Subject: Manual wedge wire bonder for our hybrid and sensor labs

Hello,

We supply microelectronics labs and need a manual ultrasonic wedge wire bonder for prototypes, repairs and small batches. We expect to sell 150 a year and want to buy at no more than EUR 15,000 each.

The operator sits at it all day with both forearms on the machine: up to 70 N on the front of either armrest, and no armrest higher than 100 mm above the bench. A trained operator should make about 500 wires an hour. One hand places the work anywhere in a field 12 mm across, with its movement reduced at least 5:1. Between the two bonds the machine itself steps the work up to 3.5 mm.

The tool must lift at least 11 mm clear of the work and press with 20 to 140 gf. Most work is 2 inch (50.8 mm) square ceramic, 2 mm thick, heated to 200 °C for gold wire. Whatever a hand takes hold of must stay below 55 °C. On larger flat boards, the tool must reach 125 mm in from the edge.

It must take what our customers already own:
- 1/16 inch bonding wedges, 19.05 mm long, with 45° wire feed, driven at 60 kHz
- 2 inch wire spools
- stereo microscope heads with a 76 mm seat and 106 mm working distance
- a fibre-optic light source, 164 mm wide, 268 deep and 89 high, 3.8 kg, which has to stand on or beside the machine within the same bench space

That space is 760 mm wide and 900 deep, cords aside. Two people carry the machine in, so please stay below 45 kg with everything on it. The rooms are clean and dry, with 230 V mains but no compressed air or vacuum. It must meet EN 61010-1.

Please tell us what you would propose.

Kind regards,
Purchasing, laboratory equipment

---

**What the bench and the hands dictate**

The light source settles the outline first. The armrests and controls need about 680 mm of width. With the source beside them that becomes 680 + 164 = 844 mm, against 760 allowed. Set crosswise behind the deck it needs 331 + 408 + 164 = 903 mm of depth, against 900. So it goes on a shelf above the column, which also carries head, microscope and spool.

The armrests may be 100 mm high at most, so everything under them is flat. A tray with its rim at 76 mm holds positioning gear in front and transformer and motherboard behind. A deck with armrests at 90 mm covers it.

**Placing a pad with one hand**

Two micrometer slides would be accurate, but need two hands. A motor stage with a joystick adds two driven axes to a price that has no room for them. I choose a lever: a hand-held "mouse" on the left armrest moves a rod through three spherical bearings. The lowest sits in the base, the next in an arm of the moving plate, 13.5 mm higher, and the top one in the mouse, 81 mm above the lowest. That gives 81 / 13.5 = 6:1.

A Ø6 pin in a Ø20 hole limits the plate to a circle 14 mm across, so the mouse travels 84 mm. The rod then leans atan(42 / 81) = 27.4°, and the bearings allow 29°. A ratio of 8:1 would need atan(56 / 81) = 34.7°, which they don't.

The plate rolls on three 12 mm balls between hardened 100Cr6 pads. A cross of 8 mm rods, running between fixed and sprung rollers, keeps it from turning. Larger shifts are made by sliding the workholder by hand over a ground steel table, Ø230.

**The step between bonds**

The operator's hand still holds the plate during the step, so the step needs its own slide on top. Two crossed-roller guides, 100 mm long, carry the table. A stepper with a 1 mm lead screw moves it 4 mm forward and 0.25 mm in reverse. The screw holds its position without a brake.

**Landing without a scrub**

A vertical slide for the head would be simple, but its friction acts directly against a 20 gf bond force. A rocker on ball bearings is better: friction at the 4 mm shaft radius is divided by 162 / 4 = 40 at the wedge.

The pivot lies at the height of the bond, 162 mm behind it. Over the last 0.5 mm of descent the tip then moves sideways by 0.5² / (2 × 162) = 0.8 µm. With the pivot at the height of the horn, 17.5 mm up, it would scrub 0.5 × 17.5 / 162 = 54 µm.

A geared motor and a 2:1 belt turn an eccentric of 4 mm throw, which swings an upright link. For 12.7 mm at the wedge and 0.5 mm of overtravel the link turns 4.7°. At the follower, 72.5 mm above the pivot, that takes 5.9 of the 8 mm available. The head only rests on the link. When the wedge lands, link and head part, and a gold-plated contact opens and reports touchdown.

Two brass counterweights leave about 16 gf on the wedge. A moving coil 65 mm behind the pivot adds the rest: for 140 gf it must give (140 − 16) × 162 / 65 = 309 gf, or 3.0 N. A dashpot that breathes room air damps the landing, as there is no compressed air.

**Holding the horn where it stands still**

At 60 kHz a wave in 17-4PH steel is about 5,000 / 60,000 m = 83 mm long. The wedge sits at an antinode. One and a quarter waves behind it, at 104 mm, lies a node, so the holding flange is at 103.5 mm. Taper and joints shift this a little, so each transducer is tuned. Four piezo rings with five electrodes are bolted between horn and a brass back mass.

**Keeping 200 °C away from fingers**

The hot plate is 6061, Ø92, with a 100 W cartridge. It stands on steatite tubes with a polished shield between them, inside a knurled aluminium ring that the hand holds. Three pairs of tubes and three stainless screws, 34 mm long between plate and ring, conduct roughly 6 W at 200 °C. A fine thread on the foot's stem sets the work's height over 11 mm.

**Castings, covers and the price**

Base and column are sand-cast in A356. In iron, the base's floor and walls alone (2.2 dm³) would weigh 16 kg instead of 6, and push 39 kg past the limit of 45. A column milled from solid would start as a 25 kg block. Sand casting asks for 1.5° draft, 3 mm root fillets and 3 mm of stock on machined faces. The column's bearing seats and shaft bore are machined in one piece of metal.

Deck, two console halves, front cover and two doors are polyurethane, mostly 4 mm thick, poured in resin moulds. Six injection tools at a guessed EUR 50,000 each would put EUR 2,000 on every machine of the first year. Poured parts accept thick bosses and loose mould pieces.

At 150 a year the small pieces are milled or turned from bar, or laser-cut. Mouse shell, spool cover and box caps are printed in PA12, without tools. Motors, guides, bearings, height sensor, transformer, temperature controller, dials and microscope mount are bought.

**Building it up**

1. Feet and dowels go into the base. Pivot shaft, bearings and pins are pressed into the column, and the cam onto its shaft; then the column is bolted on.
2. Transformer, motherboard and rear panel follow, then balls, rollers and the preassembled manipulator.
3. The deck goes on, then mouse and control panels.
4. Link, motor, belt and height sensor are fitted. The head, built aside, slides onto its shaft.
5. Boards, front cover, rods, spool, spotlight and microscope follow.
6. Console halves, table, doors, shelf and workholder close the machine.

**Check against the brief**

- Space 760 × 900 mm: met, 680 × 809 over deck and shelf.
- Below 45 kg: met, about 39 kg by calculation.
- Armrest at most 100 mm high: met, 90.
- 70 N on an armrest: to be tested. A single cast outrigger with all of it at its tip sees 6 × 70 × 26 / (7 × 14²) = 8 MPa at its worst section, but the deck's front edge overhangs the tips by up to 26 mm. Bending and creep of its 4 mm polyurethane have to be worked out there before release.
- Field 12 mm, reduction 5:1: met, 14 mm and 6:1.
- Step 3.5 mm: met, 4.
- Lift 11 mm: met, 12.7.
- Force 20 to 140 gf: to be tested.
- Reach 125 mm: met for flat boards, 143 to the column, with the work clamp's jaws taken off the hot plate. Front cover and head lever leave only about 2 mm above the work's surface, and the doors' sloping edges 0.7 mm beside the column, so boards with tall parts near the edge don't pass.
- 2 inch ceramic: met, its 72 mm diagonal fits the Ø92 plate.
- 200 °C, and below 55 °C at the hand: to be tested. I estimate 45 °C for the ring; the thumb lever touches a hot jaw, so its heat path has to be worked out. It needs its own measurement, as does the shade of the 20 W lamp.
- Wedges, spools, microscope: met, with a 1.6 mm tool bore, a 45° feed hole, a Ø48.6 spool seat and a 76 mm ring. The objective stands 108 mm from the bond, and the mount's 30 mm of focus reaches the 106. Drive at 60 kHz is to be tested.
- Light source: met, its 164 × 268 mm stand on a shelf of 194 × 282.
- 230 V, no air or vacuum: met.
- 500 wires an hour: to be tested.
- EN 61010-1: to be tested. Mains parts lie under screwed covers, and only low voltage lies behind the doors.
- EUR 15,000: not costed. The hand lever, the hand-slid workholder, resin moulds and sand castings serve it.

Two weak spots remain. The mouse rod's bearings have only 1.6° in hand. An offset of 13.5 × tan 29° − 7 = 0.48 mm uses that up, and the play in the arm's two screw holes, only 18 mm apart, lets its bearing swing 2.7 mm aside. So the arm has to be dowelled to the plate, and the remaining tolerances must be added up first. And the deck comes off only after console, table, mouse and panels, which makes greasing the slides a long job. That stays open until the greasing interval is known; a short one calls for a hatch in the deck.

design.py (build123d, millimetres) builds the pieces and their assembly, and ends with product, the parts list, where each made piece names the folder of its shop programs. Its other words: bodies: what moves as one, the first standing still; joins: how the copies of a body hold; joints: a tree, each at 0 in the pose drawn; after: joints that move first; holds_by: the pair that keeps a setting, or hand, or load; loose: taken away before the rest moves; stops: copies that meet at the end of a range; loops: pins that close a linkage; couples: gears, screws, belts and cables; followers: pushed along until they touch; springs: their two ends; cables: drawn only; order: each copy with the way it comes from, and how far; show: about six seconds of the product at work; comes_out: pulls right out; pushed: stays until it is moved on; in_place: wound, tied or threaded where it sits; carries: the load of its use; yearly: how many are made in a year; spec: the ratings, loads, sizes and flows of such a product; turn: leaves its place by turning; drives: what moves each axis; tools: tool points with their payload; unit: two parts of one bought reducer or screw; harnesses: wires and cables with their ends, holds and runs, cut to length. Part 1 of 9:

FILE: design.py
"""Manual ultrasonic wedge wire bonder, with microscope, target spotlight, work lamp, large spool and heated workholder.

x = 0 is the middle of the machine, -y faces the operator, z = 0 is the bench. The head stands at high reset.
"""
import math
from collections import namedtuple
from functools import cache

from build123d import *


UP, DOWN, RIGHT, LEFT, BACK, FRONT = (0, 0, 1), (0, 0, -1), (1, 0, 0), (-1, 0, 0), (0, 1, 0), (0, -1, 0)
SIDES = (-1, 1)
HERE = Location()
CUT, KEEP = Mode.SUBTRACT, Mode.INTERSECT
Screws = namedtuple("Screws", "standard d length places frame", defaults=[HERE])  # places: under the heads, in frame


def at(x, y, z, way=UP):
    """A place whose z axis points along way."""
    return Location(Plane((x, y, z), x_dir=BACK if abs(way[0]) == 1 else RIGHT if way[0] == 0 else None, z_dir=way))


def sin(degrees):
    return math.sin(math.radians(degrees))


def cos(degrees):
    return math.cos(math.radians(degrees))


def tan(degrees):
    return math.tan(math.radians(degrees))


def round_about(radius, count, start=0):
    return [(radius * cos(start + 360 * k / count), radius * sin(start + 360 * k / count)) for k in range(count)]


def swung(centre, place, angle):
    return Pos(0, *centre) * Rot(angle, 0, 0) * Pos(0, *place)


def free_swing(pin, d, hole):
    """The angle through which a lever turns until the other side of its hole meets the pin."""
    return 2 * math.degrees(math.asin((hole - d) / 2 / math.hypot(*pin)))


# ---- Standard parts
PITCH = {1.6: 0.35, 2: 0.4, 2.5: 0.45, 3: 0.5, 4: 0.7, 5: 0.8, 6: 1, 8: 1.25}
CLEARANCE = {1.6: 1.8, 2: 2.4, 2.2: 2.5, 2.5: 2.9, 2.9: 3.4, 3: 3.4, 3.5: 3.9, 4: 4.5, 4.2: 4.8, 5: 5.5, 6: 6.6, 8: 9}
CAP_HEAD = {1.6: (3, 1.5), 2: (3.8, 1.5), 2.5: (4.5, 2), 3: (5.5, 2.5), 4: (7, 3), 5: (8.5, 4), 6: (10, 5), 8: (13, 6)}  # head, key
NUT = {1.6: (3.2, 1.3), 2: (4, 1.6), 3: (5.5, 2.4), 4: (7, 3.2), 5: (8, 4.7), 6: (10, 5.2)}  # across flats, height
WASHER = {3: (3.2, 7, 0.5), 4: (4.3, 9, 0.8), 5: (5.3, 10, 1), 6: (6.4, 12, 1.6)}
BEARING = {"688": (8, 10.6, 16, 5), "624": (4, 6.9, 13, 5)}  # bore, inner ring, outside, width
CLINCH = (5.4, 7.9, 2)  # self-clinching nut M4: shank, body, height
CIRCLIP = (3.8, 0.4, 0.5)  # DIN 471, 4 x 0.4: groove diameter, thickness, groove width
NECKED_PIN = {2: (1, 1.5), 3: (1.5, 2)}  # DIN 1469 C: the neck's diameter, and its distance from the end

# ---- Main sizes
DECK_Z = 90  # the armrests
TABLE_Z = 125
BOND_Y, BOND_Z = -12, 232.5  # where the wedge lands
COLUMN_TOP = 530
THROAT = 143
WALL = 4  # of the polyurethane covers
SHEET = 2
DRAFT, ROOT, STOCK = 1.5, 3, 3  # of the sand castings: draft, fillets, machining stock
PRESS = 0.02  # seats of pins and bearing rings are reamed this much under their size
BEARING_SEAT, JOURNAL = BEARING["688"][2] - 0.01, BEARING["688"][0] - 0.01  # M6 and g6: the outer rings are pressed, the inner rings slide

# ---- Base and deck
FOOT_H, BASE_UNDER, BASE_FLOOR, BASE_RIM = 15, 16, 21, 76
FOOT_WEB = 4.2  # under each rubber foot's screw
BASE_FRONT = -178
BASE_HALF, BASE_BACK, BASE_WALL = 278, 392, 5
BASE_RIB_Y = 158  # parts the manipulator from the electrics
COLUMN_SEAT = 30
COLUMN_DOWELS, COLUMN_DOWEL_HOLE = [(-24, 255), (22, 295)], 6.03
OUTRIGGERS, OUTRIGGER_TIP, OUTRIGGER_HALF, OUTRIGGER_ROOT = (150, 240), -305, 3.7, 42  # two cast arms carry each armrest
DECK_GAP = 72  # at the rear: the deck lifts over the table post and draws off forward, past the column
DECK_SKIRT, DECK_BACK = 19, 408
DECK_EDGE = [(0, -247), (58, -252), (96, -263), (117, -279), (129, -300), (144, -318), (172, -329), (208, -331), (249, -326), (276, -315),
             (290, -295), (303, -243), (322, -135), (334, -45), (340, 35), (338, 110), (329, 172), (321, 240), (318, 310), (317, 392)]
PLATEAU = [(-246, 102, 0.5), (-110, 96, 18), (-5, 92, 18)]  # y, half width at the deck, height
PLATEAU_LEAN, PLATEAU_FRONT, PLATEAU_FRONT_R = 22, -231, 420
TRAY_HALF, TRAY_BACK = 78, -148
FOOT_SCREWS = Screws("ISO4762", 5, 12, [at(side * 240, y, FOOT_H - FOOT_WEB, DOWN) for y in (-144, 356) for side in SIDES])
DECK_EARS = [(side * (BASE_HALF + 9), y) for y in (-105, 90, 290) for side in SIDES]
DECK_SCREWS = Screws("TAPPING", 4.2, 16, [at(x, y, BASE_RIM - 6, DOWN) for x, y in DECK_EARS])
CONSOLE_POSTS = [(side * 305, y) for y in (195, 375) for side in SIDES]
CONSOLE_SCREWS = Screws("TAPPING", 4.2, 16, [at(x, y, DECK_Z - WALL, DOWN) for x, y in CONSOLE_POSTS])
COLUMN_BOLTS = Screws("ISO4762", 8, 25, [at(x, y, FOOT_H, DOWN) for y in (215, 335) for x in (-24, 22)])

# ---- Control panels: x along the panel, y up it, z toward the operator
PANEL_YAW, PANEL_LEAN, PANEL_Z = 10, 8, 153
PANEL_PLAN = {side: Pos(side * 188, 157, 0) * Rot(0, 0, -side * PANEL_YAW) for side in SIDES}
PANEL = {side: PANEL_PLAN[side] * Pos(0, 0, PANEL_Z) * Rot(90 - PANEL_LEAN, 0, 0) for side in SIDES}
PANEL_SCREWS = Screws("TAPPING", 3.5, 9.5, [PANEL_PLAN[side] * Pos(u, 10, DECK_Z + SHEET) for side in SIDES for u in (-104, 104)])
PANEL_EARTH_SCREWS = Screws("ISO7045", 4, 6, [PANEL_PLAN[side] * Pos(-side * 70, 10, DECK_Z + SHEET + WASHER[4][2]) for side in SIDES])

# ---- Mains parts and motherboard
TRANSFORMER_AT, TRANSFORMER_D, TRANSFORMER_H, TRANSFORMER_SEAT = (165, 265), 116, 56, 24
TRANSFORMER_BOLT = Screws("ISO4762", 6, 65, [at(*TRANSFORMER_AT, TRANSFORMER_SEAT + TRANSFORMER_H + 1.5)])
WINDINGS = [Pos(*TRANSFORMER_AT) * Rot(0, 0, turn) * at(TRANSFORMER_D / 2, 0, z, RIGHT) for turn, z in ((135, 62), (150, 46), (320, 66))]  # primary, low voltages, 24 V
MOTHERBOARD_AT, MOTHERBOARD = (-150, 255, 32), (190, 140)
MOTHERBOARD_POSTS = [(MOTHERBOARD_AT[0] + a * (MOTHERBOARD[0] / 2 - 5), MOTHERBOARD_AT[1] + b * (MOTHERBOARD[1] / 2 - 5)) for a in (-1, 0, 1) for b in SIDES]
BOARD_T = 1.6
MOTHERBOARD_SCREWS = Screws("ISO7045", 3, 8, [at(x, y, MOTHERBOARD_AT[2] + BOARD_T) for x, y in MOTHERBOARD_POSTS])
REAR = Pos(0, BASE_BACK, BASE_RIM) * Rot(-DRAFT, 0, 0) * at(0, SHEET, 0, BACK)  # the rear panel's face; y runs down from the rim
REAR_OPENING, REAR_LAP = (56, 232, 46), 11  # left, right, depth
REAR_SCREWS = Screws("ISO7045", 3, 8, [Pos(x, y) for x in (REAR_OPENING[0] - 6, REAR_OPENING[1] + 6) for y in (9, 44)], REAR)
INLET, INLET_BODY = REAR * Pos(114, 24), (13.5, 15.7, 2.5)  # half width, half height, corner
BOOT_MOUTH = -8  # where the covers of the mains terminals begin, from the face of the panel
VENTS = [[(x + a * 4, y + b * 22, 3) for a, b in ((-1, -1), (1, -1), (1, 1), (-1, 1))] for x in (75, 91, 239, 255) for y in (235, 295)]  # in the floor, beside the transformer
FUSE_HOLDER = REAR * Pos(72, 24)
INLET_SCREWS = Screws("ISO7045", 3, 10, [INLET * Pos(side * 20, 0, 3) for side in SIDES])
REMOTE_SOCKET = REAR * Pos(210, 31)  # for the dial box
REMOTE_SCREWS = Screws("ISO7045", 2.5, 6, [REMOTE_SOCKET * Pos(side * 12.5, 0, 1) for side in SIDES])  # D-sub, shell E
REMOTE_BODY, REMOTE_CUT = (19.3, 10.7), (20.5, 11.9)  # IEC 60807-3, shell E: its rear body, and the cut-out that takes it from outside
BOX_EARTH_SCREW = Screws("ISO7045", 4, 8, [Pos(220, 12, WASHER[4][2])], REAR)  # for the dial box only
REAR_STUD = Screws("ISO7045", 4, 10, [Pos(202, 12)], REAR)  # the panel's own protective earth, which nothing outside shares
REAR_EARTH_NUT = REAR * REAR_STUD.places[0] * at(0, 0, -SHEET - WASHER[4][2], DOWN)
BASE_CLIP = (-180, 138, 62)
EARTH_AT = [(165, 358), (60, 345), (212, 358)]  # the earth screws for the inlet, the control panels and the rear panel
EARTH_SCREWS = Screws("ISO7045", 4, 8, [at(x, y, MOTHERBOARD_AT[2] + WASHER[4][2]) for x, y in EARTH_AT])

# ---- Manipulator and Y stage, about the table's centre
FINE_TRAVEL, MOUSE_RATIO, TABLE_SHIFT, TABLE_Y = 14, 6, 2, -5  # the fine travel is a circle; the table stands 2 right of its middle
STEP_BACK, REVERSE, LEAD = 4, 0.25, 1
OVERRUN = 1.5  # from each end of the working travel to the stop; the limit switches trip in between
FRONT_END, REAR_END = STEP_BACK + OVERRUN, REVERSE + OVERRUN
STAGE = Pos(TABLE_SHIFT, TABLE_Y, 0)
TABLE_D, TABLE_T, CARRIER_D, CARRIER_Z, POST_D = 230, 5, 208, 110, 64
PLATE_Z, RAIL_SEAT, PLATE_TOP, PLATE_BACK = 42, 52, 54, 92
BALL_D, PAD_D, PAD_T, PAD_SUNK = 12, 30, 3, 1.5
BALLS = [(0, -105), (-80, 70), (80, 70)]
BALL_Z = PLATE_Z + PAD_SUNK - BALL_D / 2
CROSS_Z, CROSS_HUB, CROSS_ROD_D, CROSS_ROD_L, CROSS_SHAFT_L = 34, 44, 8, 70, 196
ROLLER_D, ROLLER_W, ROLLER_OFF, ROLLER_SPAN, ROLLER_ARM_L, ROLLER_ARM_T = 16, 6, 10.5, 56, 44, 4
BASE_SPAN, ROLLER_GROOVE = 84, 6  # the grooves' radius is wider than the rods', so that the three balls alone set the height
BASE_ROLLERS = [Pos(side * BASE_SPAN, TABLE_Y + across_rod * ROLLER_OFF, CROSS_Z) * Rot(0, 0, 90 - 90 * side) for across_rod in SIDES for side in SIDES]
PLATE_ROLLERS = [STAGE * Pos(across_rod * ROLLER_OFF, side * ROLLER_SPAN, CROSS_Z) * Rot(0, 0, -60 * side + (0 if side > 0 else -120)) * Rot(180, 0, 0)
                 for across_rod in SIDES for side in SIDES]
SPRUNG_ROLLERS = BASE_ROLLERS[2:] + PLATE_ROLLERS[2:]  # the second of each pair sits on a spring arm
ROLLER_SHIM, ROLLER_GIVE, ROLLER_SPRING = 1, 0.4, (5.8, 0.6, 9)  # the spring's diameter, wire and fitted length
ROLLER_ARMS = [place * Pos(0, 0, -(ROLLER_W + ROLLER_ARM_T) / 2 - ROLLER_SHIM) * Rot(flip, 0, 0) for place, flip in zip(SPRUNG_ROLLERS, (180, 0, 180, 180))]
ROLLER_SCREWS = Screws("ISO7380", 4, 10, [place * Pos(0, 0, ROLLER_W / 2) for place in SPRUNG_ROLLERS])
FIXED_ROLLER_SCREWS = Screws("ISO7380", 4, 16, [place * Pos(0, 0, ROLLER_W / 2) for place in BASE_ROLLERS[:2] + PLATE_ROLLERS[:2]])
ROLLER_ARM_SCREWS = Screws("ISO7380", 3, 10, [place * Pos(x, 0, -ROLLER_W / 2 - ROLLER_SHIM) for place in SPRUNG_ROLLERS for x in (ROLLER_ARM_L - 12, ROLLER_ARM_L - 4)])
TRAVEL_PIN, STAGE_STOP, PLATE_WINDOW = (70, -40), (-20, -36), (-91, -63, -35, 42)
TRAVEL_HOLE, KEY_HOLE = FINE_TRAVEL + 6, 9  # round the travel pin, and over the screw of the right fixed roller
RAIL_L, RAIL_W, RAIL_H, RAIL_X = 100, 9, 8, 39.5
RAIL_HOLES, RAIL_HOLE_X, RAIL_GRIP = (-37.5, -12.5, 12.5, 37.5), 5.5, 4.8  # crossed roller guide, size 3 x 100
GIB_W, GIB_FACE = 8, -RAIL_X - RAIL_W - 0.5  # the right rail lies against a shoulder; set screws in a bar preload the left one
GIB_SCREWS = Screws("ISO4762", 3, 14, [at(GIB_FACE - GIB_W / 2, y, RAIL_SEAT + RAIL_H) for y in (-25, 0, 25)], STAGE)
PRELOAD_SCREWS = Screws("ISO4026", 3, 8, [at(-RAIL_X - RAIL_W - 8, y, RAIL_SEAT + RAIL_H / 2, LEFT) for y in RAIL_HOLES], STAGE)
CARRIAGE_Z, CARRIAGE_TOP = RAIL_SEAT + RAIL_H, 75
POST_FLOOR = CARRIAGE_TOP + 6
FIXED_RAIL_SCREWS = Screws("ISO4762", 3, 10, [at(side * (RAIL_X + RAIL_HOLE_X), y, RAIL_SEAT + RAIL_GRIP) for side in SIDES for y in RAIL_HOLES], STAGE)
MOVING_RAIL_SCREWS = Screws("ISO4762", 3, 10, [at(side * (RAIL_X - RAIL_HOLE_X), y, CARRIAGE_Z - RAIL_GRIP, DOWN) for side in SIDES for y in RAIL_HOLES], STAGE)
LEAD_Z, STEPPER_Y = 63.5, PLATE_BACK + 6
STEPPER_HALF, STEPPER_PILOT, STEPPER_HOLES = 21.15, 22, [(a * 15.5, b * 15.5) for a in SIDES for b in SIDES]  # NEMA 17
LEAD_NUT_HOLE, LEAD_NUT_FLANGE = 8.5, 3.5
STEPPER = STAGE * at(0, STEPPER_Y, LEAD_Z, FRONT)
STEPPER_SCREWS = Screws("ISO10642", 3, 10, [at(x, PLATE_BACK, LEAD_Z + z, FRONT) for x, z in STEPPER_HOLES], STAGE)
STEPPER_PLATE_SCREWS = Screws("ISO4762", 4, 14, [at(side * 29, STEPPER_Y, PLATE_Z + 4.5, BACK) for side in SIDES], STAGE)
LEAD_NUT_SCREWS = Screws("ISO4762", 3, 10, [at(side * LEAD_NUT_HOLE, RAIL_L / 2 + LEAD_NUT_FLANGE, LEAD_Z, BACK) for side in SIDES], STAGE)
POST_SCREWS = Screws("ISO4762", 4, 14, [at(x, y, POST_FLOOR) for x, y in round_about(12, 3, 30)], STAGE)
TABLE_SCREWS = Screws("ISO10642", 4, 25, [at(x, y, TABLE_Z - 0.2) for x, y in round_about(26, 3, 90)], STAGE)
DOG_HALF, PLUNGER_TIP, PLUNGER_PUSH = 3, 8.9, 0.9  # the dog presses each switch in before the carriage meets its stop
LIMIT_SWITCHES = [STAGE * Pos(66, PLUNGER_PUSH - DOG_HALF - FRONT_END - PLUNGER_TIP, PLATE_TOP),
                  STAGE * Pos(61, DOG_HALF + REAR_END + PLUNGER_TIP - PLUNGER_PUSH, PLATE_TOP) * Rot(0, 0, 180)]
LIMIT_T, LIMIT_HOLE, LIMIT_TAGS, PLUNGER_X = 6.4, 4.75, -9.3, -2.5
LIMIT_SCREWS = Screws("ISO4762", 2, 10, [place * Pos(side * LIMIT_HOLE, 0, LIMIT_T) for place in LIMIT_SWITCHES for side in SIDES])
DOG_SCREWS = Screws("ISO4762", 3, 8, [at(33, side * 22, CARRIAGE_TOP + SHEET) for side in SIDES], STAGE)

# ---- Mouse
MOUSE_PIVOT = (-214, -15, 36)  # the lowest of the mouse rod's three swivels
MOUSE_ROD_H, MOUSE_ROD_D, MOUSE_HOLE = 81, 4, 66  # the top swivel sits high in the mouse, so that it covers the hole all through its travel
SWIVEL_D, SWIVEL_W, SWIVEL_BALL, SWIVEL_NECK, SWIVEL_L, SWIVEL_TILT = 12, 4, 10, 6, 10.5, 29  # the rod tilts 27.4 at most
MOUSE_WELL_D = 18  # in the base, under the lowest swivel
MOUSE_ROD_GROOVE, MOUSE_ROD_FOOT = -96.5, -98.5  # from the top swivel
MOUSE_ROD_FITS = [(MOUSE_ROD_D + 0.01, -SWIVEL_L / 2, SWIVEL_L / 2), (MOUSE_ROD_D - 0.02, MOUSE_ROD_FOOT, -SWIVEL_L / 2)]  # diameter, from, to
MOUSE_D, MOUSE_PAD_D, MOUSE_PAD_T = 150, 192, 1
MOUSE_WALL = 2.5
MOUSE = Pos(MOUSE_PIVOT[0] + MOUSE_RATIO * TABLE_SHIFT, MOUSE_PIVOT[1], DECK_Z + MOUSE_PAD_T)
MOUSE_TILT = math.degrees(math.atan(MOUSE_RATIO * TABLE_SHIFT / MOUSE_ROD_H))
MOUSE_ROD = Pos(*MOUSE_PIVOT) * Rot(0, MOUSE_TILT, 0)
SWIVELS = [Pos(MOUSE_PIVOT[0] + k * TABLE_SHIFT, MOUSE_PIVOT[1], MOUSE_PIVOT[2] + k * MOUSE_ROD_H / MOUSE_RATIO) for k in (0, 1, MOUSE_RATIO)]
SWIVEL_SEAT, MOUSE_ARM_Z, MOUSE_ARM_T = SWIVEL_D - PRESS, SWIVELS[1].position.Z - SWIVEL_W / 2, 9
MOUSE_ROD_TOP = SWIVELS[2] * Rot(0, MOUSE_TILT, 0)
MOUSE_HUMP = [(-78, 29, 12), (-62, 29, 20.5), (-40, 28.5, 29.5), (-12, 27.5, 36), (15, 25, 35), (36, 22, 28), (44, 20.5, 23)]  # y, half width, height
MOUSE_ARM_SCREWS = Screws("ISO4762", 5, 14, [at(x, MOUSE_PIVOT[1] - TABLE_Y - 15, PLATE_Z, DOWN) for x in (-108, -126)], STAGE)
MOUSE_SCREWS = Screws("TAPPING", 2.9, 9.5, [at(0, y, 2.6, DOWN) for y in (-45, 30)], MOUSE)
MOUSE_BUTTONS = [at(-10, 44, 15.5, BACK), at(10, 44, 15.5, BACK), at(-27, -20, 17, LEFT)]  # cycle, stitch and manual Z
MOUSE_WAY = Pos(0, -10, 19) * Rot(55, 0, 0)  # the buttons' leads go down beside the rod

# ---- Console
CONSOLE_Z, CONSOLE_HALF, CONSOLE_BACK, CONSOLE_MIDDLE = DECK_Z + 1, 316, 404, 60
CONSOLE_TOP, CONSOLE_CROWN, CONSOLE_FALL = 215, 3, 2  # the top is crowned across and slopes to the rear, in degrees
CONSOLE_OPENING = (-92, 46, 191, 389)  # for the column
CONSOLE_SEAM, CONSOLE_LAP, CONSOLE_GAP = -52, 13, 0.4  # it parts behind the workholder, so that each half draws off sideways past the column
CONSOLE_PADS = [(CONSOLE_SEAM, y) for y in (169, 398)]
CONSOLE_REAR = Pos(0, CONSOLE_BACK, CONSOLE_Z) * Rot(1, 0, 0)
SEAM_SCREWS = Screws("TAPPING", 3.5, 13, [CONSOLE_REAR * at(CONSOLE_SEAM + 7, 0, z, BACK) for z in (45, 93)])
WINDOW_W, WINDOW_H = 220, 101
HATCH_W, HATCH_H, HATCH_T, HATCH_RIB = 170, 80, 3, 10  # motherboard, fuses, transformer and panels are reached through two openings behind
HATCH_HALF, HATCH_TALL, HATCH_SUNK = HATCH_W / 2 + 15, HATCH_H / 2 + 6, 1
HATCHES = [CONSOLE_REAR * at(side * 175, -HATCH_SUNK, 57, BACK) for side in SIDES]
HATCH_SCREWS = Screws("TAPPING", 3.5, 13, [hatch * Pos(a * (HATCH_W / 2 + 7), b * 28, HATCH_T) for hatch in HATCHES for a in SIDES for b in SIDES])
DIAL_PITCH = 35
DIAL_DEPTH, COUNTER_DEPTH, POT_TAG, POT_HOLE, SOCKET_HOLE = 8.5, 15, 4, 7.3, 12.2
DIAL_CAP_Z, PLUG_L = 17, 34
DIALS = [*[PANEL[-1] * Pos(u, v) for u, v in ((-85, -16), (-34, 31))],  # loop, tail
         *[PANEL[-1] * Pos(2 + column * DIAL_PITCH, 1 - row * DIAL_PITCH) for column in (1, 2) for row in (0, 1)],  # time, power
         *[PANEL[1] * Pos(21 + column * DIAL_PITCH, 1 - row * DIAL_PITCH) for column, row in ((0, 0), (1, 0), (2, 0), (0, 1), (1, 1))]]
COUNTERS = [PANEL[-1] * Pos(1 + column * DIAL_PITCH, 1 - row * DIAL_PITCH) for column in (-1, 0) for row in (0, 1)]  # search, force
ROCKERS = [*[PANEL[-1] * Pos(2 + column * DIAL_PITCH, 30) for column in range(3)], *[PANEL[1] * Pos(u, v) for u, v in ((-9, 1), (-9, -34), (91, -34))]]
LAMPS = [PANEL[-1] * Pos(-58, -16 * row) for row in range(3)]
POWER_SWITCH, CONTROLLER = PANEL[-1] * Pos(-85, 27), PANEL[1] * Pos(-61, 21)
ROCKER_CUT, POWER_CUT, CONTROLLER_CUT = (13, 19.2), (22, 27), (71, 29)
MIDDLE_WALL = Pos(0, 157 + (188 - CONSOLE_MIDDLE) * tan(PANEL_YAW) - (WALL + 0.1) / cos(PANEL_YAW) / cos(PANEL_LEAN), PANEL_Z) \
    * Rot(90 - math.degrees(math.atan(tan(PANEL_LEAN) / cos(PANEL_YAW))), 0, 0)
SOCKETS = [MIDDLE_WALL * Pos(x, -45) for x in (-34, 0, 34)]  # thermocouple, heater, motor: no plug of one fits another
HEATER_SOCKET_D, PROBE_BODY, PROBE_FACE = 16, (16, 8, 20), 1.5
PROBE_BLADES = [(-3.95, 2.4), (3.95, 3.2)]  # miniature thermocouple connector, ASTM E1684: place and width of the plus and the minus blade

# ---- Dial box, which lies on the right armrest
DIAL_BOX = Pos(214, 44, DECK_Z) * Rot(0, 0, -8)
BOX_HALF, BOX_CAP = 60, 9
BOX_SECTION = [(-24, 1, 3), (26, 1, 3), (26, 24, 6), (4, 38, 6), (-18, 38, 4)]
BOX_FACE = DIAL_BOX * Pos(0, -24, 1) * Rot(90 - math.degrees(math.atan(6 / 37)), 0, 0) * Pos(0, 16.5)
BOX_COUNTERS, BOX_DIALS = [BOX_FACE * Pos(u, 0) for u in (-47, -21)], [BOX_FACE * Pos(u, 0) for u in (17, 45)]
BOX_PORTS = [(20, 6.5), (0, 32.5)]  # the extrusion's screw ports
BOX_SCREWS = Screws("TAPPING", 2.9, 13, [at(side * (BOX_HALF + 5), y, z, (side, 0, 0)) for side in SIDES for y, z in BOX_PORTS], DIAL_BOX)
BOX_CABLE_AT = (10, 21)
BOX_OUTLET = DIAL_BOX * at(BOX_HALF + BOX_CAP, *BOX_CABLE_AT, RIGHT)
BOX_EARTH_AT = (3, 14)  # where the green-yellow lead leaves the right cap
BOX_STUD = Screws("ISO7045", 3, 8, [at(34, BOX_SECTION[1][0], 16, BACK)], DIAL_BOX)  # earths the case
BOX_STUD_NUT = DIAL_BOX * BOX_STUD.places[0] * at(0, 0, -SHEET - WASHER[3][2], DOWN)

# ---- Column: places are (y, z)
FRAME_LEFT, FRAME_WEB, FRAME_RIGHT, FRAME_FRONT = -12, -6, 25, BOND_Y + THROAT
FRAME_BACK, BEAM_HALF, BEAM_Z, BEAM_TOP, BEAM_FRONT = 362, 10, 501, 515, 124
PIVOT, CAM, MOTOR = (150, BOND_Z), (183, 305), (238, 352)
FRAME_FACED, FRAME_FOOT = (204, 408), (-36, 40)  # the faces are milled between these heights
LEG_FRONT, FOOT_TOP = 196, COLUMN_SEAT + 16
FRAME_WINDOWS = [(146, 232, 420), (252, 302, 428), (324, 342, 428)]  # under the beam: front, back, sill
MOTOR_WALL, MOTOR_SEAT, MOTOR_HOLE = 13, 19, 4.2  # the motor shifts in the wide holes of this wall to tension the belt
MOTOR_SCREWS = Screws("ISO7380", 3, 10, [at(MOTOR_SEAT + WASHER[3][2], MOTOR[0] + y, MOTOR[1] + z, RIGHT) for y, z in round_about(14, 3, 90)])
SENSOR_X, SENSOR_Y, SENSOR_Z, SENSOR_D, SENSOR_L = 43, 256, 377, 20, 62
SENSOR_HOLDER_SCREWS = Screws("ISO4762", 4, 20, [at(FRAME_RIGHT + 12, 282, z, RIGHT) for z in (346, 356)])
SENSOR_PINCH_SCREW = Screws("ISO4762", 4, 14, [at(SENSOR_X + 5, 288, 396, RIGHT)])
SPRING_POST = (226, 368)
OPTION_HOLES = Screws("ROD", 3, 4, [at(FRAME_RIGHT, y, z, RIGHT) for y, z in ((184, 392), (211.5, 402), (217.5, 402))])
ROD_X, ROD_Z, ROD_D, ROD_BACK, ROD_SEAT, ROD_BLOCK, ROD_COLLAR = 35, 440, 25, 185, 26, 14, 11
ROD_SLOT_AT, ROD_SLOT_L, ROD_SLOT_W, ROD_SLOT_FLOOR, ROD_SLIT, ROD_SLIT_END = 147, 28, 6.6, 7, 1.2, 44
ROD_SCREWS = Screws("ISO4762", 6, 30, [at(side * (ROD_X + ROD_SLOT_FLOOR), 134, ROD_Z, (side, 0, 0)) for side in SIDES])
LIFTER = (139, 307)
LIFTER_STOP, LIFTER_STOP_D, LIFTER_HOLES = (31, 13), 8, (14.5, 14)  # from the stud: one pin in a hole of each lifter
LIFTER_STOP_AT = (LIFTER[0] + LIFTER_STOP[0], LIFTER[1] + LIFTER_STOP[1])
CLAMP_LIFT, TOOL_LIFT = [free_swing(LIFTER_STOP, LIFTER_STOP_D, hole) for hole in LIFTER_HOLES]
GUIDE_ARM_X, GUIDE_ARM_Z = FRAME_LEFT - 6, 293
GUIDE_ARM_SCREWS = Screws("ISO4762", 3, 12, [at(GUIDE_ARM_X, y, GUIDE_ARM_Z, LEFT) for y in (137, 152)])
COIL_SHELF_Z, COIL_SHELF_TOP = 214.5, 222.5
COIL_SHELF_SCREWS = Screws("ISO4762", 4, 16, [at(FRAME_WEB, y, (COIL_SHELF_Z + COIL_SHELF_TOP) / 2, RIGHT) for y in (211, 229)])
STANDOFF = 20
LOGIC_AT, LOGIC_BOARD, LOGIC_POSTS = (331, 312), (136, 126), [(y, z) for y in (300, 340) for z in (256, 368)]
DRIVER_AT, DRIVER_BOARD, DRIVER_POSTS = (283, 455), (110, 106), [(y, z) for y in (242, 313) for z in (422, 496)]
STANDOFF_STUDS = Screws("ROD", 3, 5, [at(FRAME_WEB, y, z, LEFT) for y, z in LOGIC_POSTS + DRIVER_POSTS])
BOARD_SCREWS = Screws("ISO7045", 3, 6, [place * Pos(0, 0, STANDOFF + BOARD_T) for place in STANDOFF_STUDS.places])
CLIP_SCREWS = Screws("ISO7045", 4, 6, [Pos(FRAME_WEB, 210, FRAME_FACED[1]) * Rot(0, DRAFT, 0) * Pos(21, 0, 1), at(1, 322, 335, RIGHT), at(1, 322, 262, RIGHT), at(*BASE_CLIP)])

# ---- Column covers
COVER_FRONT, SEAM_Y, COVER_BOTTOM, DOOR_BACK = 86, 107, 235, 428  # the work and its clamp pass under the covers, back to the frame
COVER_HALF, DOOR_FLARE, COVER_LEAN, COVER_CROWN = 107, 9, 0.014, 7  # the sides widen to the rear and lean in upward
HEAD_WINDOW, HANDLE_SLOT = (-42, 42, 319), (-62, -46, 268, 312)
TONGUE, TONGUE_GAP, TONGUE_T = 3, 0.5, 2.5  # the doors close over a tongue of the front cover
DOOR_DROP = 24  # their lower edge falls to the rear
DOOR_STEP, DOOR_RIM = (360, 34, 6.5), (14, 9)  # a thicker band behind and below: y, height, wall; and a rim: height, wall
SCOOP_R, SCOOP_AT = 320, (0, -206, 603)
DISH_R, DISH_DEPTH, DISH_SLOPE = 325, 13, 8  # the hollow in the top, behind the spool
DOOR_EARTH, DOOR_EARTH_X = (316, 486), 98
HINGE_X, HINGE_Y, HINGE_Z, HINGE_T, DOOR_OPEN = 20, 414, (231.5, 502.5), 3, 90
HINGE_PLATES = [Pos(0, 0, z) * Rot(0, turn, 0) for z, turn in zip(HINGE_Z, (0, 180))]  # their tabs face each other
LUG_ROOT, LUG_HALF, LUG_FRONT, LUG_H = 12, 24, 348, 11  # the frame's lugs for the hinge plates
LUGS = [(HINGE_Z[0] - HINGE_T / 2 - LUG_H, HINGE_Z[0] - HINGE_T / 2), (BEAM_TOP - LUG_H, BEAM_TOP)]
HINGE_PLATE_SCREWS = Screws("ISO4762", 4, 20, [plate * at(side * 18, LUG_FRONT + 7, -HINGE_T / 2 - LUG_H - WASHER[4][2], DOWN) for plate in HINGE_PLATES for side in SIDES])
LUG_SLOT = 5  # the screws lie in open slots, as no drill reaches the lower lug
LUG_SLOTS = [(x - math.copysign(LUG_SLOT / 2, x), y, sum(lug) / 2) for lug in LUGS for x, y, _ in (place.position for place in HINGE_PLATE_SCREWS.places[:2])]
HINGE_PINS = Screws("ISO4762", 4, 16, [at(side * HINGE_X, HINGE_Y, z, way) for z, way in ((HINGE_Z[0] - HINGE_T / 2, DOWN), (HINGE_Z[1] + 13.5, UP)) for side in SIDES])
PLATE_HOLE = (56, 408)  # takes the earth screw in the upper plate, the door's stop in the lower
DOOR_STOPS = Screws("ISO4762", 4, 5, [at(side * PLATE_HOLE[0], PLATE_HOLE[1], HINGE_Z[0] - HINGE_T / 2, DOWN) for side in SIDES])
PLATE_EARTH_SCREWS = Screws("ISO7045", 4, 6, [at(side * PLATE_HOLE[0], PLATE_HOLE[1], HINGE_Z[1] + HINGE_T / 2 + WASHER[4][2]) for side in SIDES])
DOOR_EARTH_SCREWS = Screws("TAPPING", 2.9, 6.5, [at(side * (DOOR_EARTH_X - WASHER[3][2]), *DOOR_EARTH, (-side, 0, 0)) for side in SIDES])
BRACKET_Z, BRACKET_HALF, CATCH = 341, 88, (132, 354)
BRACKET_SCREWS = Screws("ISO4762", 4, 10, [at(x, FRAME_FRONT - SHEET, BRACKET_Z + 12, FRONT) for x in (-4, 17)])
BAR_HALF, BAR_FRONT, BAR_Z, BAR_STUD_L = 46, 77, 329, 26
BAR_PINS, BAR_KNOB = [at(side * 20, COVER_FRONT - 1, BAR_Z + 2, FRONT) for side in SIDES], at(0, BAR_FRONT, BAR_Z + 2, FRONT)
BAR_WEB = 4.5
BAR_SCREWS, BAR_GRIP = Screws("ISO4762", 4, 14, [at(side * 38, COVER_FRONT - BAR_WEB, BAR_Z, FRONT) for side in SIDES]), BAR_WEB + WALL + SHEET
STRAP_Z, STRAP_HALF = 487, 80
STRAP_SCREWS = Screws("ISO4762", 4, 10, [at(0, BEAM_FRONT - SHEET, STRAP_Z + up, FRONT) for up in (0, 8)])
COVER_STUDS = Screws("ROD", 4, 35, [at(side * STRAP_HALF, 131, STRAP_Z, BACK) for side in SIDES])
NECK_AT, NECK_OUT = (105, 325), 110  # where the gooseneck leaves the cover
SPOT_SOCKET = at(ROD_X + 5, COVER_FRONT, ROD_Z - 28, FRONT)

# ---- Shelf
SHELF_POSTS, SHELF_POST_D, SHELF_STUD, SHELF_Z, SHELF_T = (232, 351), 19, 12, 580, 3
SHELF_HALF, SHELF_FRONT, SHELF_BACK = 97, 196, 478
SHELF_SCREWS = Screws("ISO7380", 6, 16, [at(0, y, SHELF_Z + SHELF_T) for y in SHELF_POSTS])
HOOK_X, HOOK_Y = 92, 346

# ---- Bond head: its pieces are drawn level, from the wedge's tip; places are (y, z)
Z_TRAVEL, LEVER = 12.7, PIVOT[0] - BOND_Y
OVERTRAVEL = 0.5  # the link goes on when the wedge has landed, and so opens the contact
HEAD_LIFT, LINK_SWING = [math.degrees(math.asin(travel / LEVER)) for travel in (Z_TRAVEL, Z_TRAVEL + OVERTRAVEL)]
HEAD_STOP, HEAD_STOP_D, HEAD_STOP_HOLE = (22, 12.5), 6, 8.5  # from the pivot: a pin of the frame in a hole of the lever
HEAD_STOP_AT = (PIVOT[0] + HEAD_STOP[0], PIVOT[1] + HEAD_STOP[1])
HEAD = Pos(0, *PIVOT) * Rot(-HEAD_LIFT, 0, 0) * Pos(0, -LEVER, 0)
ARM_LEFT, ARM_RIGHT, HUB_LEFT = -21, -14, -36
WEDGE_D, WEDGE_L, WEDGE_FLAT, TOOL_BORE = 1.585, 19.05, 0.67, 1.6  # 1/16 inch bonding tool
HORN_Z, HORN_TIP, BLOCK_FRONT, BLOCK_BACK, BARREL_D, STACK_D = 17.5, -3.2, 106, 124, 17, 12
HORN = at(0, 0, HORN_Z, BACK)
FEED_SLOPES = (30, 45)
FEED_HOLES = [at(0, 0, HORN_Z / tan(feed), (0, -sin(feed), cos(feed))) for feed in FEED_SLOPES]
FEED_HOLE_D = 1
FEED_MOUTH_D, FEED_MOUTH_DROP = 2.2, 1.8  # each feed hole starts on a spot face, this far under the horn's axis
FEED_MOUTHS = [hole * at(0, 0, -FEED_MOUTH_DROP / sin(feed), DOWN) for hole, feed in zip(FEED_HOLES, FEED_SLOPES)]
STACK_FRONT, PIEZO_T, ELECTRODE_T, PIEZOS = BLOCK_BACK + 1.5, 2.3, 0.2, 4
MASS_D, FRONT_MASS, BACK_MASS = 16, 8.5, 10  # tune the transducer to 60 kHz
FLANGE_AT, FLANGE_D, FLANGE_T, BARREL_L = 103.5, 15, 1.5, 12.5
ELECTRODES = [HORN * Pos(0, 0, STACK_FRONT + k * (PIEZO_T + ELECTRODE_T)) * Rot(0, 0, 0 if k % 2 else 30) for k in range(PIEZOS + 1)]  # every second one is driven
STACK_END = STACK_FRONT + PIEZOS * (PIEZO_T + ELECTRODE_T) + ELECTRODE_T
STACK_BOLT = Screws("ISO4762", 4, 25, [HORN * Pos(0, 0, STACK_END + BACK_MASS)], HEAD)
WEDGE_SCREW = Screws("ISO4026", 2, 2.5, [at(0, -WEDGE_FLAT - 2.5, HORN_Z, FRONT)], HEAD)
BARREL_SCREW = Screws("ISO4762", 3, 16, [at(12, 112, 26)], HEAD)
CONTACT, CONTACT_BUSH_X, CONTACT_PIN_L = (120, 22), 10, 27  # high enough that link and levelling screw stay above the work, and leave the throat free
CLAMP_PIVOT, CLAMP_AXIS, CLAMP_STUD, CLAMP_PIN, CLAMP_PAD = (-5.5, 23), (5, 9), (4, 7), (6, 11), (3, 3)
CLAMP_LINK_LEFT, CLAMP_LINK_RIGHT, JAW_PAD_T, JAW_RIGHT, CLAMP_SPRING_L, CLAMP_GAP = -8.5, -6, 0.4, 3.6, 7.5, 0.1
CLAMP_BUSH_FACE, CLAMP_BOSS, CLAMP_JOURNAL, WHEEL_X, WHEEL_W, WHEEL_BORE = -13, -9.5, -11, -22, 7, 2.4
FEED_ANGLE, EYELET_T, EYELET_D, FORCE_NUT_H, LOCK_WASHER_T = 45, 0.3, 0.6, 1.8, 0.4
EYELET, JAW_LEFT = at(CLAMP_LINK_RIGHT, *CLAMP_AXIS, RIGHT) * Rot(0, 0, FEED_ANGLE), CLAMP_LINK_RIGHT + EYELET_T  # x runs back along the wire
FORCE_NUTS = [at(JAW_RIGHT + CLAMP_SPRING_L + k * (FORCE_NUT_H + LOCK_WASHER_T), *CLAMP_STUD, RIGHT) for k in range(2)]
WHEEL_SEAT = WHEEL_BORE - 0.05
AXLE_SPRING = (5.4, 0.4, CLAMP_BOSS - CLAMP_BUSH_FACE)
WHEEL = at(WHEEL_X, *CLAMP_PIVOT, LEFT)
WHEEL_SCREW = Screws("ISO4026", 2, 5, [at(-WHEEL_SEAT / 2 - 5, 0, WHEEL_W / 2, LEFT)], HEAD * WHEEL)
JAW_STEP = [(1.5, 4.2), (4, 5.6)]  # each jaw thins toward its pad: (x, z)
JAW_BLADE = [(1.9, 1.8), (4.2, 1.8), (7.6, 8, 2), (7.6, 12.5, 1), (1.9, 12.5, 1)]
TAIL_X, TAIL_Z, TAIL_FRONT, TAIL_L, TAIL_STROKE, FINGER_Y = -7.5, 31, 24, 42, 1.4, -3
TAIL = at(TAIL_X, 0, TAIL_Z, BACK)
MOVER_D, STOP_COLLAR_D, STOP_COLLAR_W = 4, 8, 5  # DIN 705: the front collar is the clamp's rest stop, the rear one ends the stroke
MOVER_FRONT, MOVER_BACK = TAIL_FRONT - STOP_COLLAR_W, TAIL_FRONT + TAIL_L + TAIL_STROKE + STOP_COLLAR_W
STOP_COLLARS = [TAIL * Pos(0, 0, y) for y in (MOVER_FRONT, MOVER_BACK - STOP_COLLAR_W)]
STOP_COLLAR_SCREWS = Screws("ISO4026", 2.5, 3, [collar * at(MOVER_D / 2 + 3, 0, STOP_COLLAR_W / 2, RIGHT) for collar in STOP_COLLARS], HEAD)
PUSH_ROD = Screws("ROD", 2, 130, [TAIL * Pos(0, 0, FINGER_Y + 130)], HEAD)
TAIL_SPRING_X, TAIL_SPRING_Z, TAIL_ANCHORS = -3.5, 41, (-5.25, TAIL_FRONT - 4)
TAIL_SPRING, JAW_SPRING = (3, 0.25, TAIL_ANCHORS[1] - TAIL_ANCHORS[0], 2), (2.6, 0.3, CLAMP_SPRING_L)  # diameter, wire, fitted length, pin
TAIL_LOCK_SCREW = Screws("ISO4762", 2, 8, [at(TAIL_X, TAIL_FRONT + 3.5, TAIL_Z + 5 + 8)], HEAD)
TAIL_HOLDER_SCREWS = Screws("ISO4762", 2, 10, [at(ARM_LEFT, TAIL_FRONT - 4, TAIL_Z + up * 4.5, LEFT) for up in SIDES], HEAD)
ARM_SLOT_ENDS, ARM_SLOT_Z, ARM_SLOT_W = (38.5, 78.5), 33, 5  # through the lever's arm, beside the tail motor
LEAD_CLIP, LEAD_CLIP_T, LEAD_CLIP_BORE = at(ARM_RIGHT, 82, 26.5, RIGHT), 0.4, 2.4
LEAD_CLIP_EYE = at(0, -4.5, LEAD_CLIP_T + LEAD_CLIP_BORE / 2, RIGHT)
LEAD_CLIP_SCREW = Screws("ISO7045", 2, 5, [LEAD_CLIP * Pos(0, 0, LEAD_CLIP_T)], HEAD)
CLAMP_ROD = Screws("ROD", 1.6, 20, [at(17.6, *CLAMP_STUD, RIGHT)], HEAD)
TAIL_STEP, TAIL_END, TAIL_TOP, WEIGHT_X, WEIGHT_Y = 191, 205, 36, -25, 216  # the lever's rear end
WEIGHT_L = 36  # leaves 16 gf on the wedge
WEIGHT_RODS = Screws("ROD", 4, 65, [at(WEIGHT_X, TAIL_END + 57, z, BACK) for z in (8, 29)], HEAD)
COIL_X, COIL_Y, DASHPOT_X, COIL_PLATE_T = -55, 227, -82, 3
COIL_PLATE_SCREWS = Screws("ISO4762", 3, 10, [at(-17.5, y, TAIL_TOP + COIL_PLATE_T) for y in (TAIL_STEP + 3.5, TAIL_END - 3.5)], HEAD)
COIL_SCREWS = Screws("ISO4762", 3, 8, [at(x, COIL_Y, TAIL_TOP + COIL_PLATE_T) for x in (COIL_X, DASHPOT_X)], HEAD)
POT_FLOOR, MAGNET_H, POLE_H, COIL_Z, COIL_H = 6, 10, 8, 5, 14
MAGNET_D, POLE_D, FORMER_BORE, COIL_BORE, COIL_D, POT_BORE, POT_D = 20, 20.5, 23, 25, 27.6, 30, 36
MAGNET_POT = Pos(COIL_X, BOND_Y + COIL_Y + 0.6, COIL_SHELF_TOP)
DASHPOT = Pos(DASHPOT_X, BOND_Y + COIL_Y + 1, COIL_SHELF_TOP)  # under the middle of its rod end's arc
DASHPOT_BORE, DASHPOT_ROD, DASHPOT_BALL, ROD_END_L = 9.4, 21, 3, 9  # a ball joint at each end of the rod keeps side load off the piston
ROD_END = HEAD * Pos(DASHPOT_X, COIL_Y, TAIL_TOP - ROD_END_L)
DASHPOT_LEAN = math.degrees(math.asin((ROD_END.position.Y - DASHPOT.position.Y) / DASHPOT_ROD))
PISTON = Pos(DASHPOT_X, DASHPOT.position.Y, ROD_END.position.Z - DASHPOT_ROD * cos(DASHPOT_LEAN))
POT_SCREWS = Screws("ISO10642", 4, 12, [place * at(0, 0, COIL_SHELF_Z - COIL_SHELF_TOP, DOWN) for place in (MAGNET_POT, DASHPOT)])
WIRE_ROLLER, WIRE_ROLLER_L = (8, 299), 21
WIRE_ROLLER_SCREW = Screws("ISO4762", 4, 35, [at(GUIDE_ARM_X, *WIRE_ROLLER, LEFT)])
LIFTER_X, LIFTER_T, CLAMP_FINGER, TOOL_FINGER = -48, 3, (-13, -44), (34, -44)
STUD_FLAT, STUD_END, KEYED_T, WAVE_GAP = 2.2, -68, 1.5, 0.6  # washers keyed to a flat keep each lifter from dragging the other or the nut
TOOL_LIFTER_X = LIFTER_X - LIFTER_T - KEYED_T - 2 * WAVE_GAP
KEYED_WASHERS = [at(x, *LIFTER, RIGHT) for x in (TOOL_LIFTER_X + WAVE_GAP, TOOL_LIFTER_X - LIFTER_T - KEYED_T)]
WAVE_WASHERS = [at(x + 0.05, *LIFTER, RIGHT) for x in (LIFTER_X - LIFTER_T - WAVE_GAP, TOOL_LIFTER_X)]
STUD_THREAD = TOOL_LIFTER_X - LIFTER_T - 0.3

# ---- Z drive
LINK_LEFT, LINK_RIGHT = 34, 39
CAM_D, CAM_THROW, CAM_LEFT, CAM_RIGHT = 50, 4, 27.5, 33.5  # the cam is an eccentric
FOLLOWER_REACH = CAM_D / 2 + BEARING["624"][2] / 2
FOLLOWER_X, FOLLOWER = CAM_LEFT + 0.5, (CAM[0] + CAM_THROW - FOLLOWER_REACH, CAM[1])
FOLLOWER_SCREW = Screws("ISO4762", 4, 16, [at(FOLLOWER_X, *FOLLOWER, LEFT)])
CAM_TEETH, MOTOR_TEETH, BELT_TEETH, BELT_PITCH, BELT_W, BELT_X = 56, 28, 115, 2, 6, 36.5
BELT_SPAN, BELT_SLOPE = math.dist(CAM, MOTOR), math.degrees(math.atan2(MOTOR[1] - CAM[1], MOTOR[0] - CAM[0]))
BELT_WRAP = math.degrees(math.asin((CAM_TEETH - MOTOR_TEETH) * BELT_PITCH / (2 * math.pi * BELT_SPAN)))
PULLEY_SCREW = Screws("ISO4762", 3, 10, [at(CAM_RIGHT + 5, CAM[0] + 9.5, CAM[1], RIGHT)])
PULLEY_SET_SCREW = Screws("ISO4026", 3, 4, [at(31, MOTOR[0], MOTOR[1] + 6.5)])
PIVOT_BEARINGS = [at(x, *PIVOT, RIGHT) for x in (HUB_LEFT, ARM_RIGHT - 5, FRAME_RIGHT + 1, LINK_LEFT)]
CAM_BEARINGS = [at(x, *CAM, RIGHT) for x in (FRAME_LEFT, FRAME_RIGHT - 5)]
BEARING_PAIRS = {"Head": PIVOT_BEARINGS[:2], "Link": PIVOT_BEARINGS[2:], "Frame": CAM_BEARINGS}  # each pair has one bore, and a sleeve between its outer rings
PRELOAD_GAP, PIVOT_WASHER = 0.5, (4.3, 12, 1)  # each pivot washer seats on the shaft's end, and leaves this room for a wave spring
PIVOT_FITS = [(JOURNAL, HUB_LEFT - PRELOAD_GAP, ARM_RIGHT), (10 + PRESS, FRAME_LEFT, FRAME_RIGHT), (JOURNAL, FRAME_RIGHT + 1, LINK_RIGHT + PRELOAD_GAP)]  # diameter, from, to
PIVOT_ENDS = [at(HUB_LEFT, *PIVOT, LEFT), at(LINK_RIGHT, *PIVOT, RIGHT)]
PIVOT_SCREWS = Screws("ISO4762", 4, 8, [end * Pos(0, 0, PRELOAD_GAP + PIVOT_WASHER[2]) for end in PIVOT_ENDS])
CAM_SHAFT_END, CAM_BORE = 44.5, JOURNAL - PRESS
CONTACT_AT = (HEAD * Pos(35, *CONTACT)).position
LEVELLING_SCREW = Screws("ISO4017", 3, 14, [at(CONTACT_AT.X, CONTACT_AT.Y, CONTACT_AT.Z - 1.5 - 14, DOWN)])
LEVELLING_THREAD = (-1.5, -13)
SENSOR_STROKE = (SENSOR_Z - PIVOT[1]) * sin(LINK_SWING)
LINK_FOOT, SPRING_X = (244.5, 251), 31
LINK_SPRING = (5.6, 0.6, SPRING_POST[0] - PIVOT[0], 3)  # diameter, wire, fitted length, pin

# ---- Microscope: z is the optical axis, from the bond
SCOPE_TILT, FOCUS = 42, 15
SCOPE = Pos(0, BOND_Y, BOND_Z) * Rot(SCOPE_TILT, 0, 0)
POD_SEAT_D, CRADLE_Z, CRADLE_TOP, POD_TOP = 76, 144, 154, 256
OBJECTIVE_D, OBJECTIVE_Z = 46, 108

POD_LOWER = [(CRADLE_TOP, 45, -48, 42, 3), (180, 49.5, -62, 45, 3.4), (200, 52, -73, 46.5, 4), (213, 52.5, -76, 47, 4.2)]  # z, half width, front, back, fullness
POD_BELT = [(214, 53, -76.5, 47.5, 4.2), (221, 53, -76.5, 47.5, 4.2)]
POD_UPPER = [(222, 52.5, -75.5, 47, 4.2), (233, 51, -72, 46, 4), (244, 47, -65, 43, 3.7), (252, 40, -55, 39, 3.6), (POD_TOP, 31, -43, 33, 3.6)]
BINOCULAR, EYE_DISTANCE = Pos(0, -90, 314.5) * Rot(30, 0, 0), 56
EYEPIECES = [BINOCULAR * Pos(side * EYE_DISTANCE / 2, 0) for side in SIDES]
DIOPTRE_Z, EYEPIECE_Z = -44, -25  # from the eye
ZOOM, ZOOM_H = Pos(0, 20, POD_TOP), 14.5
FOCUS_X, FOCUS_KNOB = -104, (111, 149)
CRADLE_SCREWS = Screws("ISO4762", 4, 16, [at(FOCUS_X + side * 13, 91, CRADLE_TOP) for side in SIDES], SCOPE)
POD_SCREW = Screws("ISO4026", 5, 12, [at(0, POD_SEAT_D / 2 + 12, CRADLE_Z + 5, BACK)], SCOPE)
SCOPE_ROD_FRONT, CROSS_ARM_Y, CROSS_ARM_D = -4, 12, 15
CROSS_ARM_AT = tuple((SCOPE.inverse() * Pos(0, CROSS_ARM_Y, ROD_Z)).position)[1:]
ROD_PINCH_SCREW = Screws("ISO4762", 5, 16, [at(-ROD_X, CROSS_ARM_Y + 14, ROD_Z - 7, DOWN)])
KNUCKLE_SCREW = Screws("ISO4762", 5, 20, [at(FOCUS_X, CROSS_ARM_AT[0] + 12, CROSS_ARM_AT[1] + 9)], SCOPE)
SCOPE_ROD, SPOT_ROD = at(-ROD_X, 0, ROD_Z, BACK) * Rot(0, 0, 180), at(ROD_X, 0, ROD_Z, BACK)

# ---- Target spotlight: z is its axis, from the work
SPOT_TILT, SPOT_ROD_FRONT, SPOT_D, SPOT_BORE = 16.7, 12, 30, 19
LENS_BALL_BORE, LENS_BALL_Z = 21, 181  # the lens tube hangs by a ball collar on a step of the bore, and tilts about it
LENS_BALL_R = LENS_BALL_BORE / 2 - 0.03
SPOT_STEP, SPOT_STEP_RISE = LENS_BALL_Z - math.sqrt(LENS_BALL_R ** 2 - (SPOT_BORE / 2) ** 2), (LENS_BALL_BORE - SPOT_BORE) / 2 * tan(20)
SPOT = Pos(0, BOND_Y, BOND_Z) * Rot(0, SPOT_TILT, 0)
SPOT_BOLT = Screws("ISO4762", 6, 20, [at(ROD_X, SPOT_ROD_FRONT - 18, ROD_Z, FRONT)])
SPIGOT_D, SPIGOT_L = 14, 8
SPOT_SCREWS = Screws("ISO4762", 4, 20, [at(-30.5, 0, z, LEFT) for z in (195, 236)], SPOT)
CENTRING = [Pos(0, 0, 151) * Rot(0, 0, turn) * at(7.75, 0, 0, RIGHT) for turn in (45, 155, 280)]
PLUNGER, PLUNGER_IN = CENTRING[2] * at(0, 0, 0.4, DOWN), 0.4  # its ball, half pressed in, holds the lens tube against both centring screws
CAP_SCREW = Screws("ISO4026", 3, 5, [Rot(0, 0, -20) * at(18, 0, 286, RIGHT)], SPOT)
BULB_D, BULB_TOP, LENS_D, LENS_SEAT, RETICLE_SEAT = 15.9, 306, 13.9, 81, 182.5
BULB_SCREW = Screws("ISO4026", 3, 4, [at(-BULB_D / 2 - 4, 0, 288, LEFT)], SPOT)

# ---- Large spool: z is its axis, from the holder's underside
SPOOL_TILT, SPOOL_D, SPOOL_COVER_D, SPOOL_COVER_H, SPOOL_ARM_L = 42, 50.8, 78, 66, 50
FEED = (0, -cos(FEED_ANGLE), -sin(FEED_ANGLE))  # the wire's way through horn, clamp and wedge
SPOOL = Pos(0, 57, 533) * Rot(-SPOOL_TILT, 0, 0)
FEED_TUBE = [(1, -10), (2, -10), (2, 51), (6, 58), (5, 58), (1, 51.2)]  # both ends are fire-polished
SPOOL_SPIGOT_R, SPOOL_SEAT, SPOOL_TOP = 24.3, 8, 36  # for the 2 inch spool
SADDLE_D = 29
SADDLE_SCREW = Screws("ISO4762", 5, 35, [at(ROD_X + SADDLE_D / 2 - 0.8, 23, ROD_Z, RIGHT)])
SPOOL_ARM_SCREWS = Screws("ISO4762", 3, 8, [at(side * 4, 24, SHEET - SPOOL_ARM_L) for side in SIDES], SPOOL)
SPOOL_HOLDER_SCREWS = Screws("ISO4762", 3, 8, [at(side * 6, 19, -SHEET, DOWN) for side in SIDES], SPOOL)
LEAF_T, LEAF_BEND, LEAF_LIP, DRAG_SPACER = 0.08, 4.5, 2.5, 7
DRAG_Y, DRAG_Z, DRAG_FRAME_T = 6 - DRAG_SPACER - LEAF_T, -41, 1.5  # the leaf's face, and its screws
DRAG_SCREWS = Screws("ISO4762", 3, 14, [at(side * 6, DRAG_Y - DRAG_FRAME_T, DRAG_Z, FRONT) for side in SIDES], SPOOL)
SPOOL_POST_FRONT, SPOOL_POST_BACK, SPOOL_POST_HALF, SPOOL_POST_TOP, GUIDE_SCREW = 15, 31, 10, 477, at(9, 12, 436, FRONT)
TILT_REACH, TILT_RANGE = 10, 12
TILT_SCREWS = Screws("ISO4762", 4, 10, [at(SPOOL_POST_HALF + SHEET, 23, 471 - drop, RIGHT) for drop in (0, TILT_REACH)])
# Feed tube, glass plate and turning pin lie on one line; from the pin the wire drops free of the post, through an eye, to the roller
TURN_R, TURN_Z, EYE_AT = 5, -78, (5.2, 447)
TURNING_PIN = at(0, TURN_R, TURN_Z, RIGHT)
TURNING_PIN_SCREW = Screws("ISO4762", 3, 8, [TURNING_PIN * Pos(0, 0, SPOOL_POST_HALF + SHEET)], SPOOL)
GUIDE_EYE, EYE_HOLE = at(0, *EYE_AT, BACK), 2.1

# ---- Work lamp
SHADE = Pos(76, -12, 280) * Rot(12, 27, 0)
NECK_D, NECK_RIBS = 10.5, 56
NECK_PATH = [(NECK_OUT, *NECK_AT), (145, 94, 324), (174, 69, 317), (186, 36, 308), (167, 2, 300), (140, -15, 306), (114, -20, 318)]

# ---- Light source on the shelf
SOURCE_HALF, SOURCE_FRONT, SOURCE_BACK, SOURCE_Z, SOURCE_TOP = 82, 192, 460, 590, 672
HOOK_TOP = 606
SOURCE_SWITCH, SOURCE_KNOB, SOURCE_PORT = [at(x, SOURCE_FRONT + 1, 637, FRONT) for x in (-47, -8, 43)]
SOURCE_INLET, SOURCE_FAN = at(-45, SOURCE_BACK, 612, BACK), at(32, SOURCE_BACK, 631, BACK)

# ---- Heated workholder, from the middle of its foot
HOLDER = Pos(4, 12, TABLE_Z)
HOLDER_FOOT_D, STEM_D, STEM_PITCH, HUB_D, HUB_Z, HUB_TOP = 94, 40, 1.5, 66, 16, 48
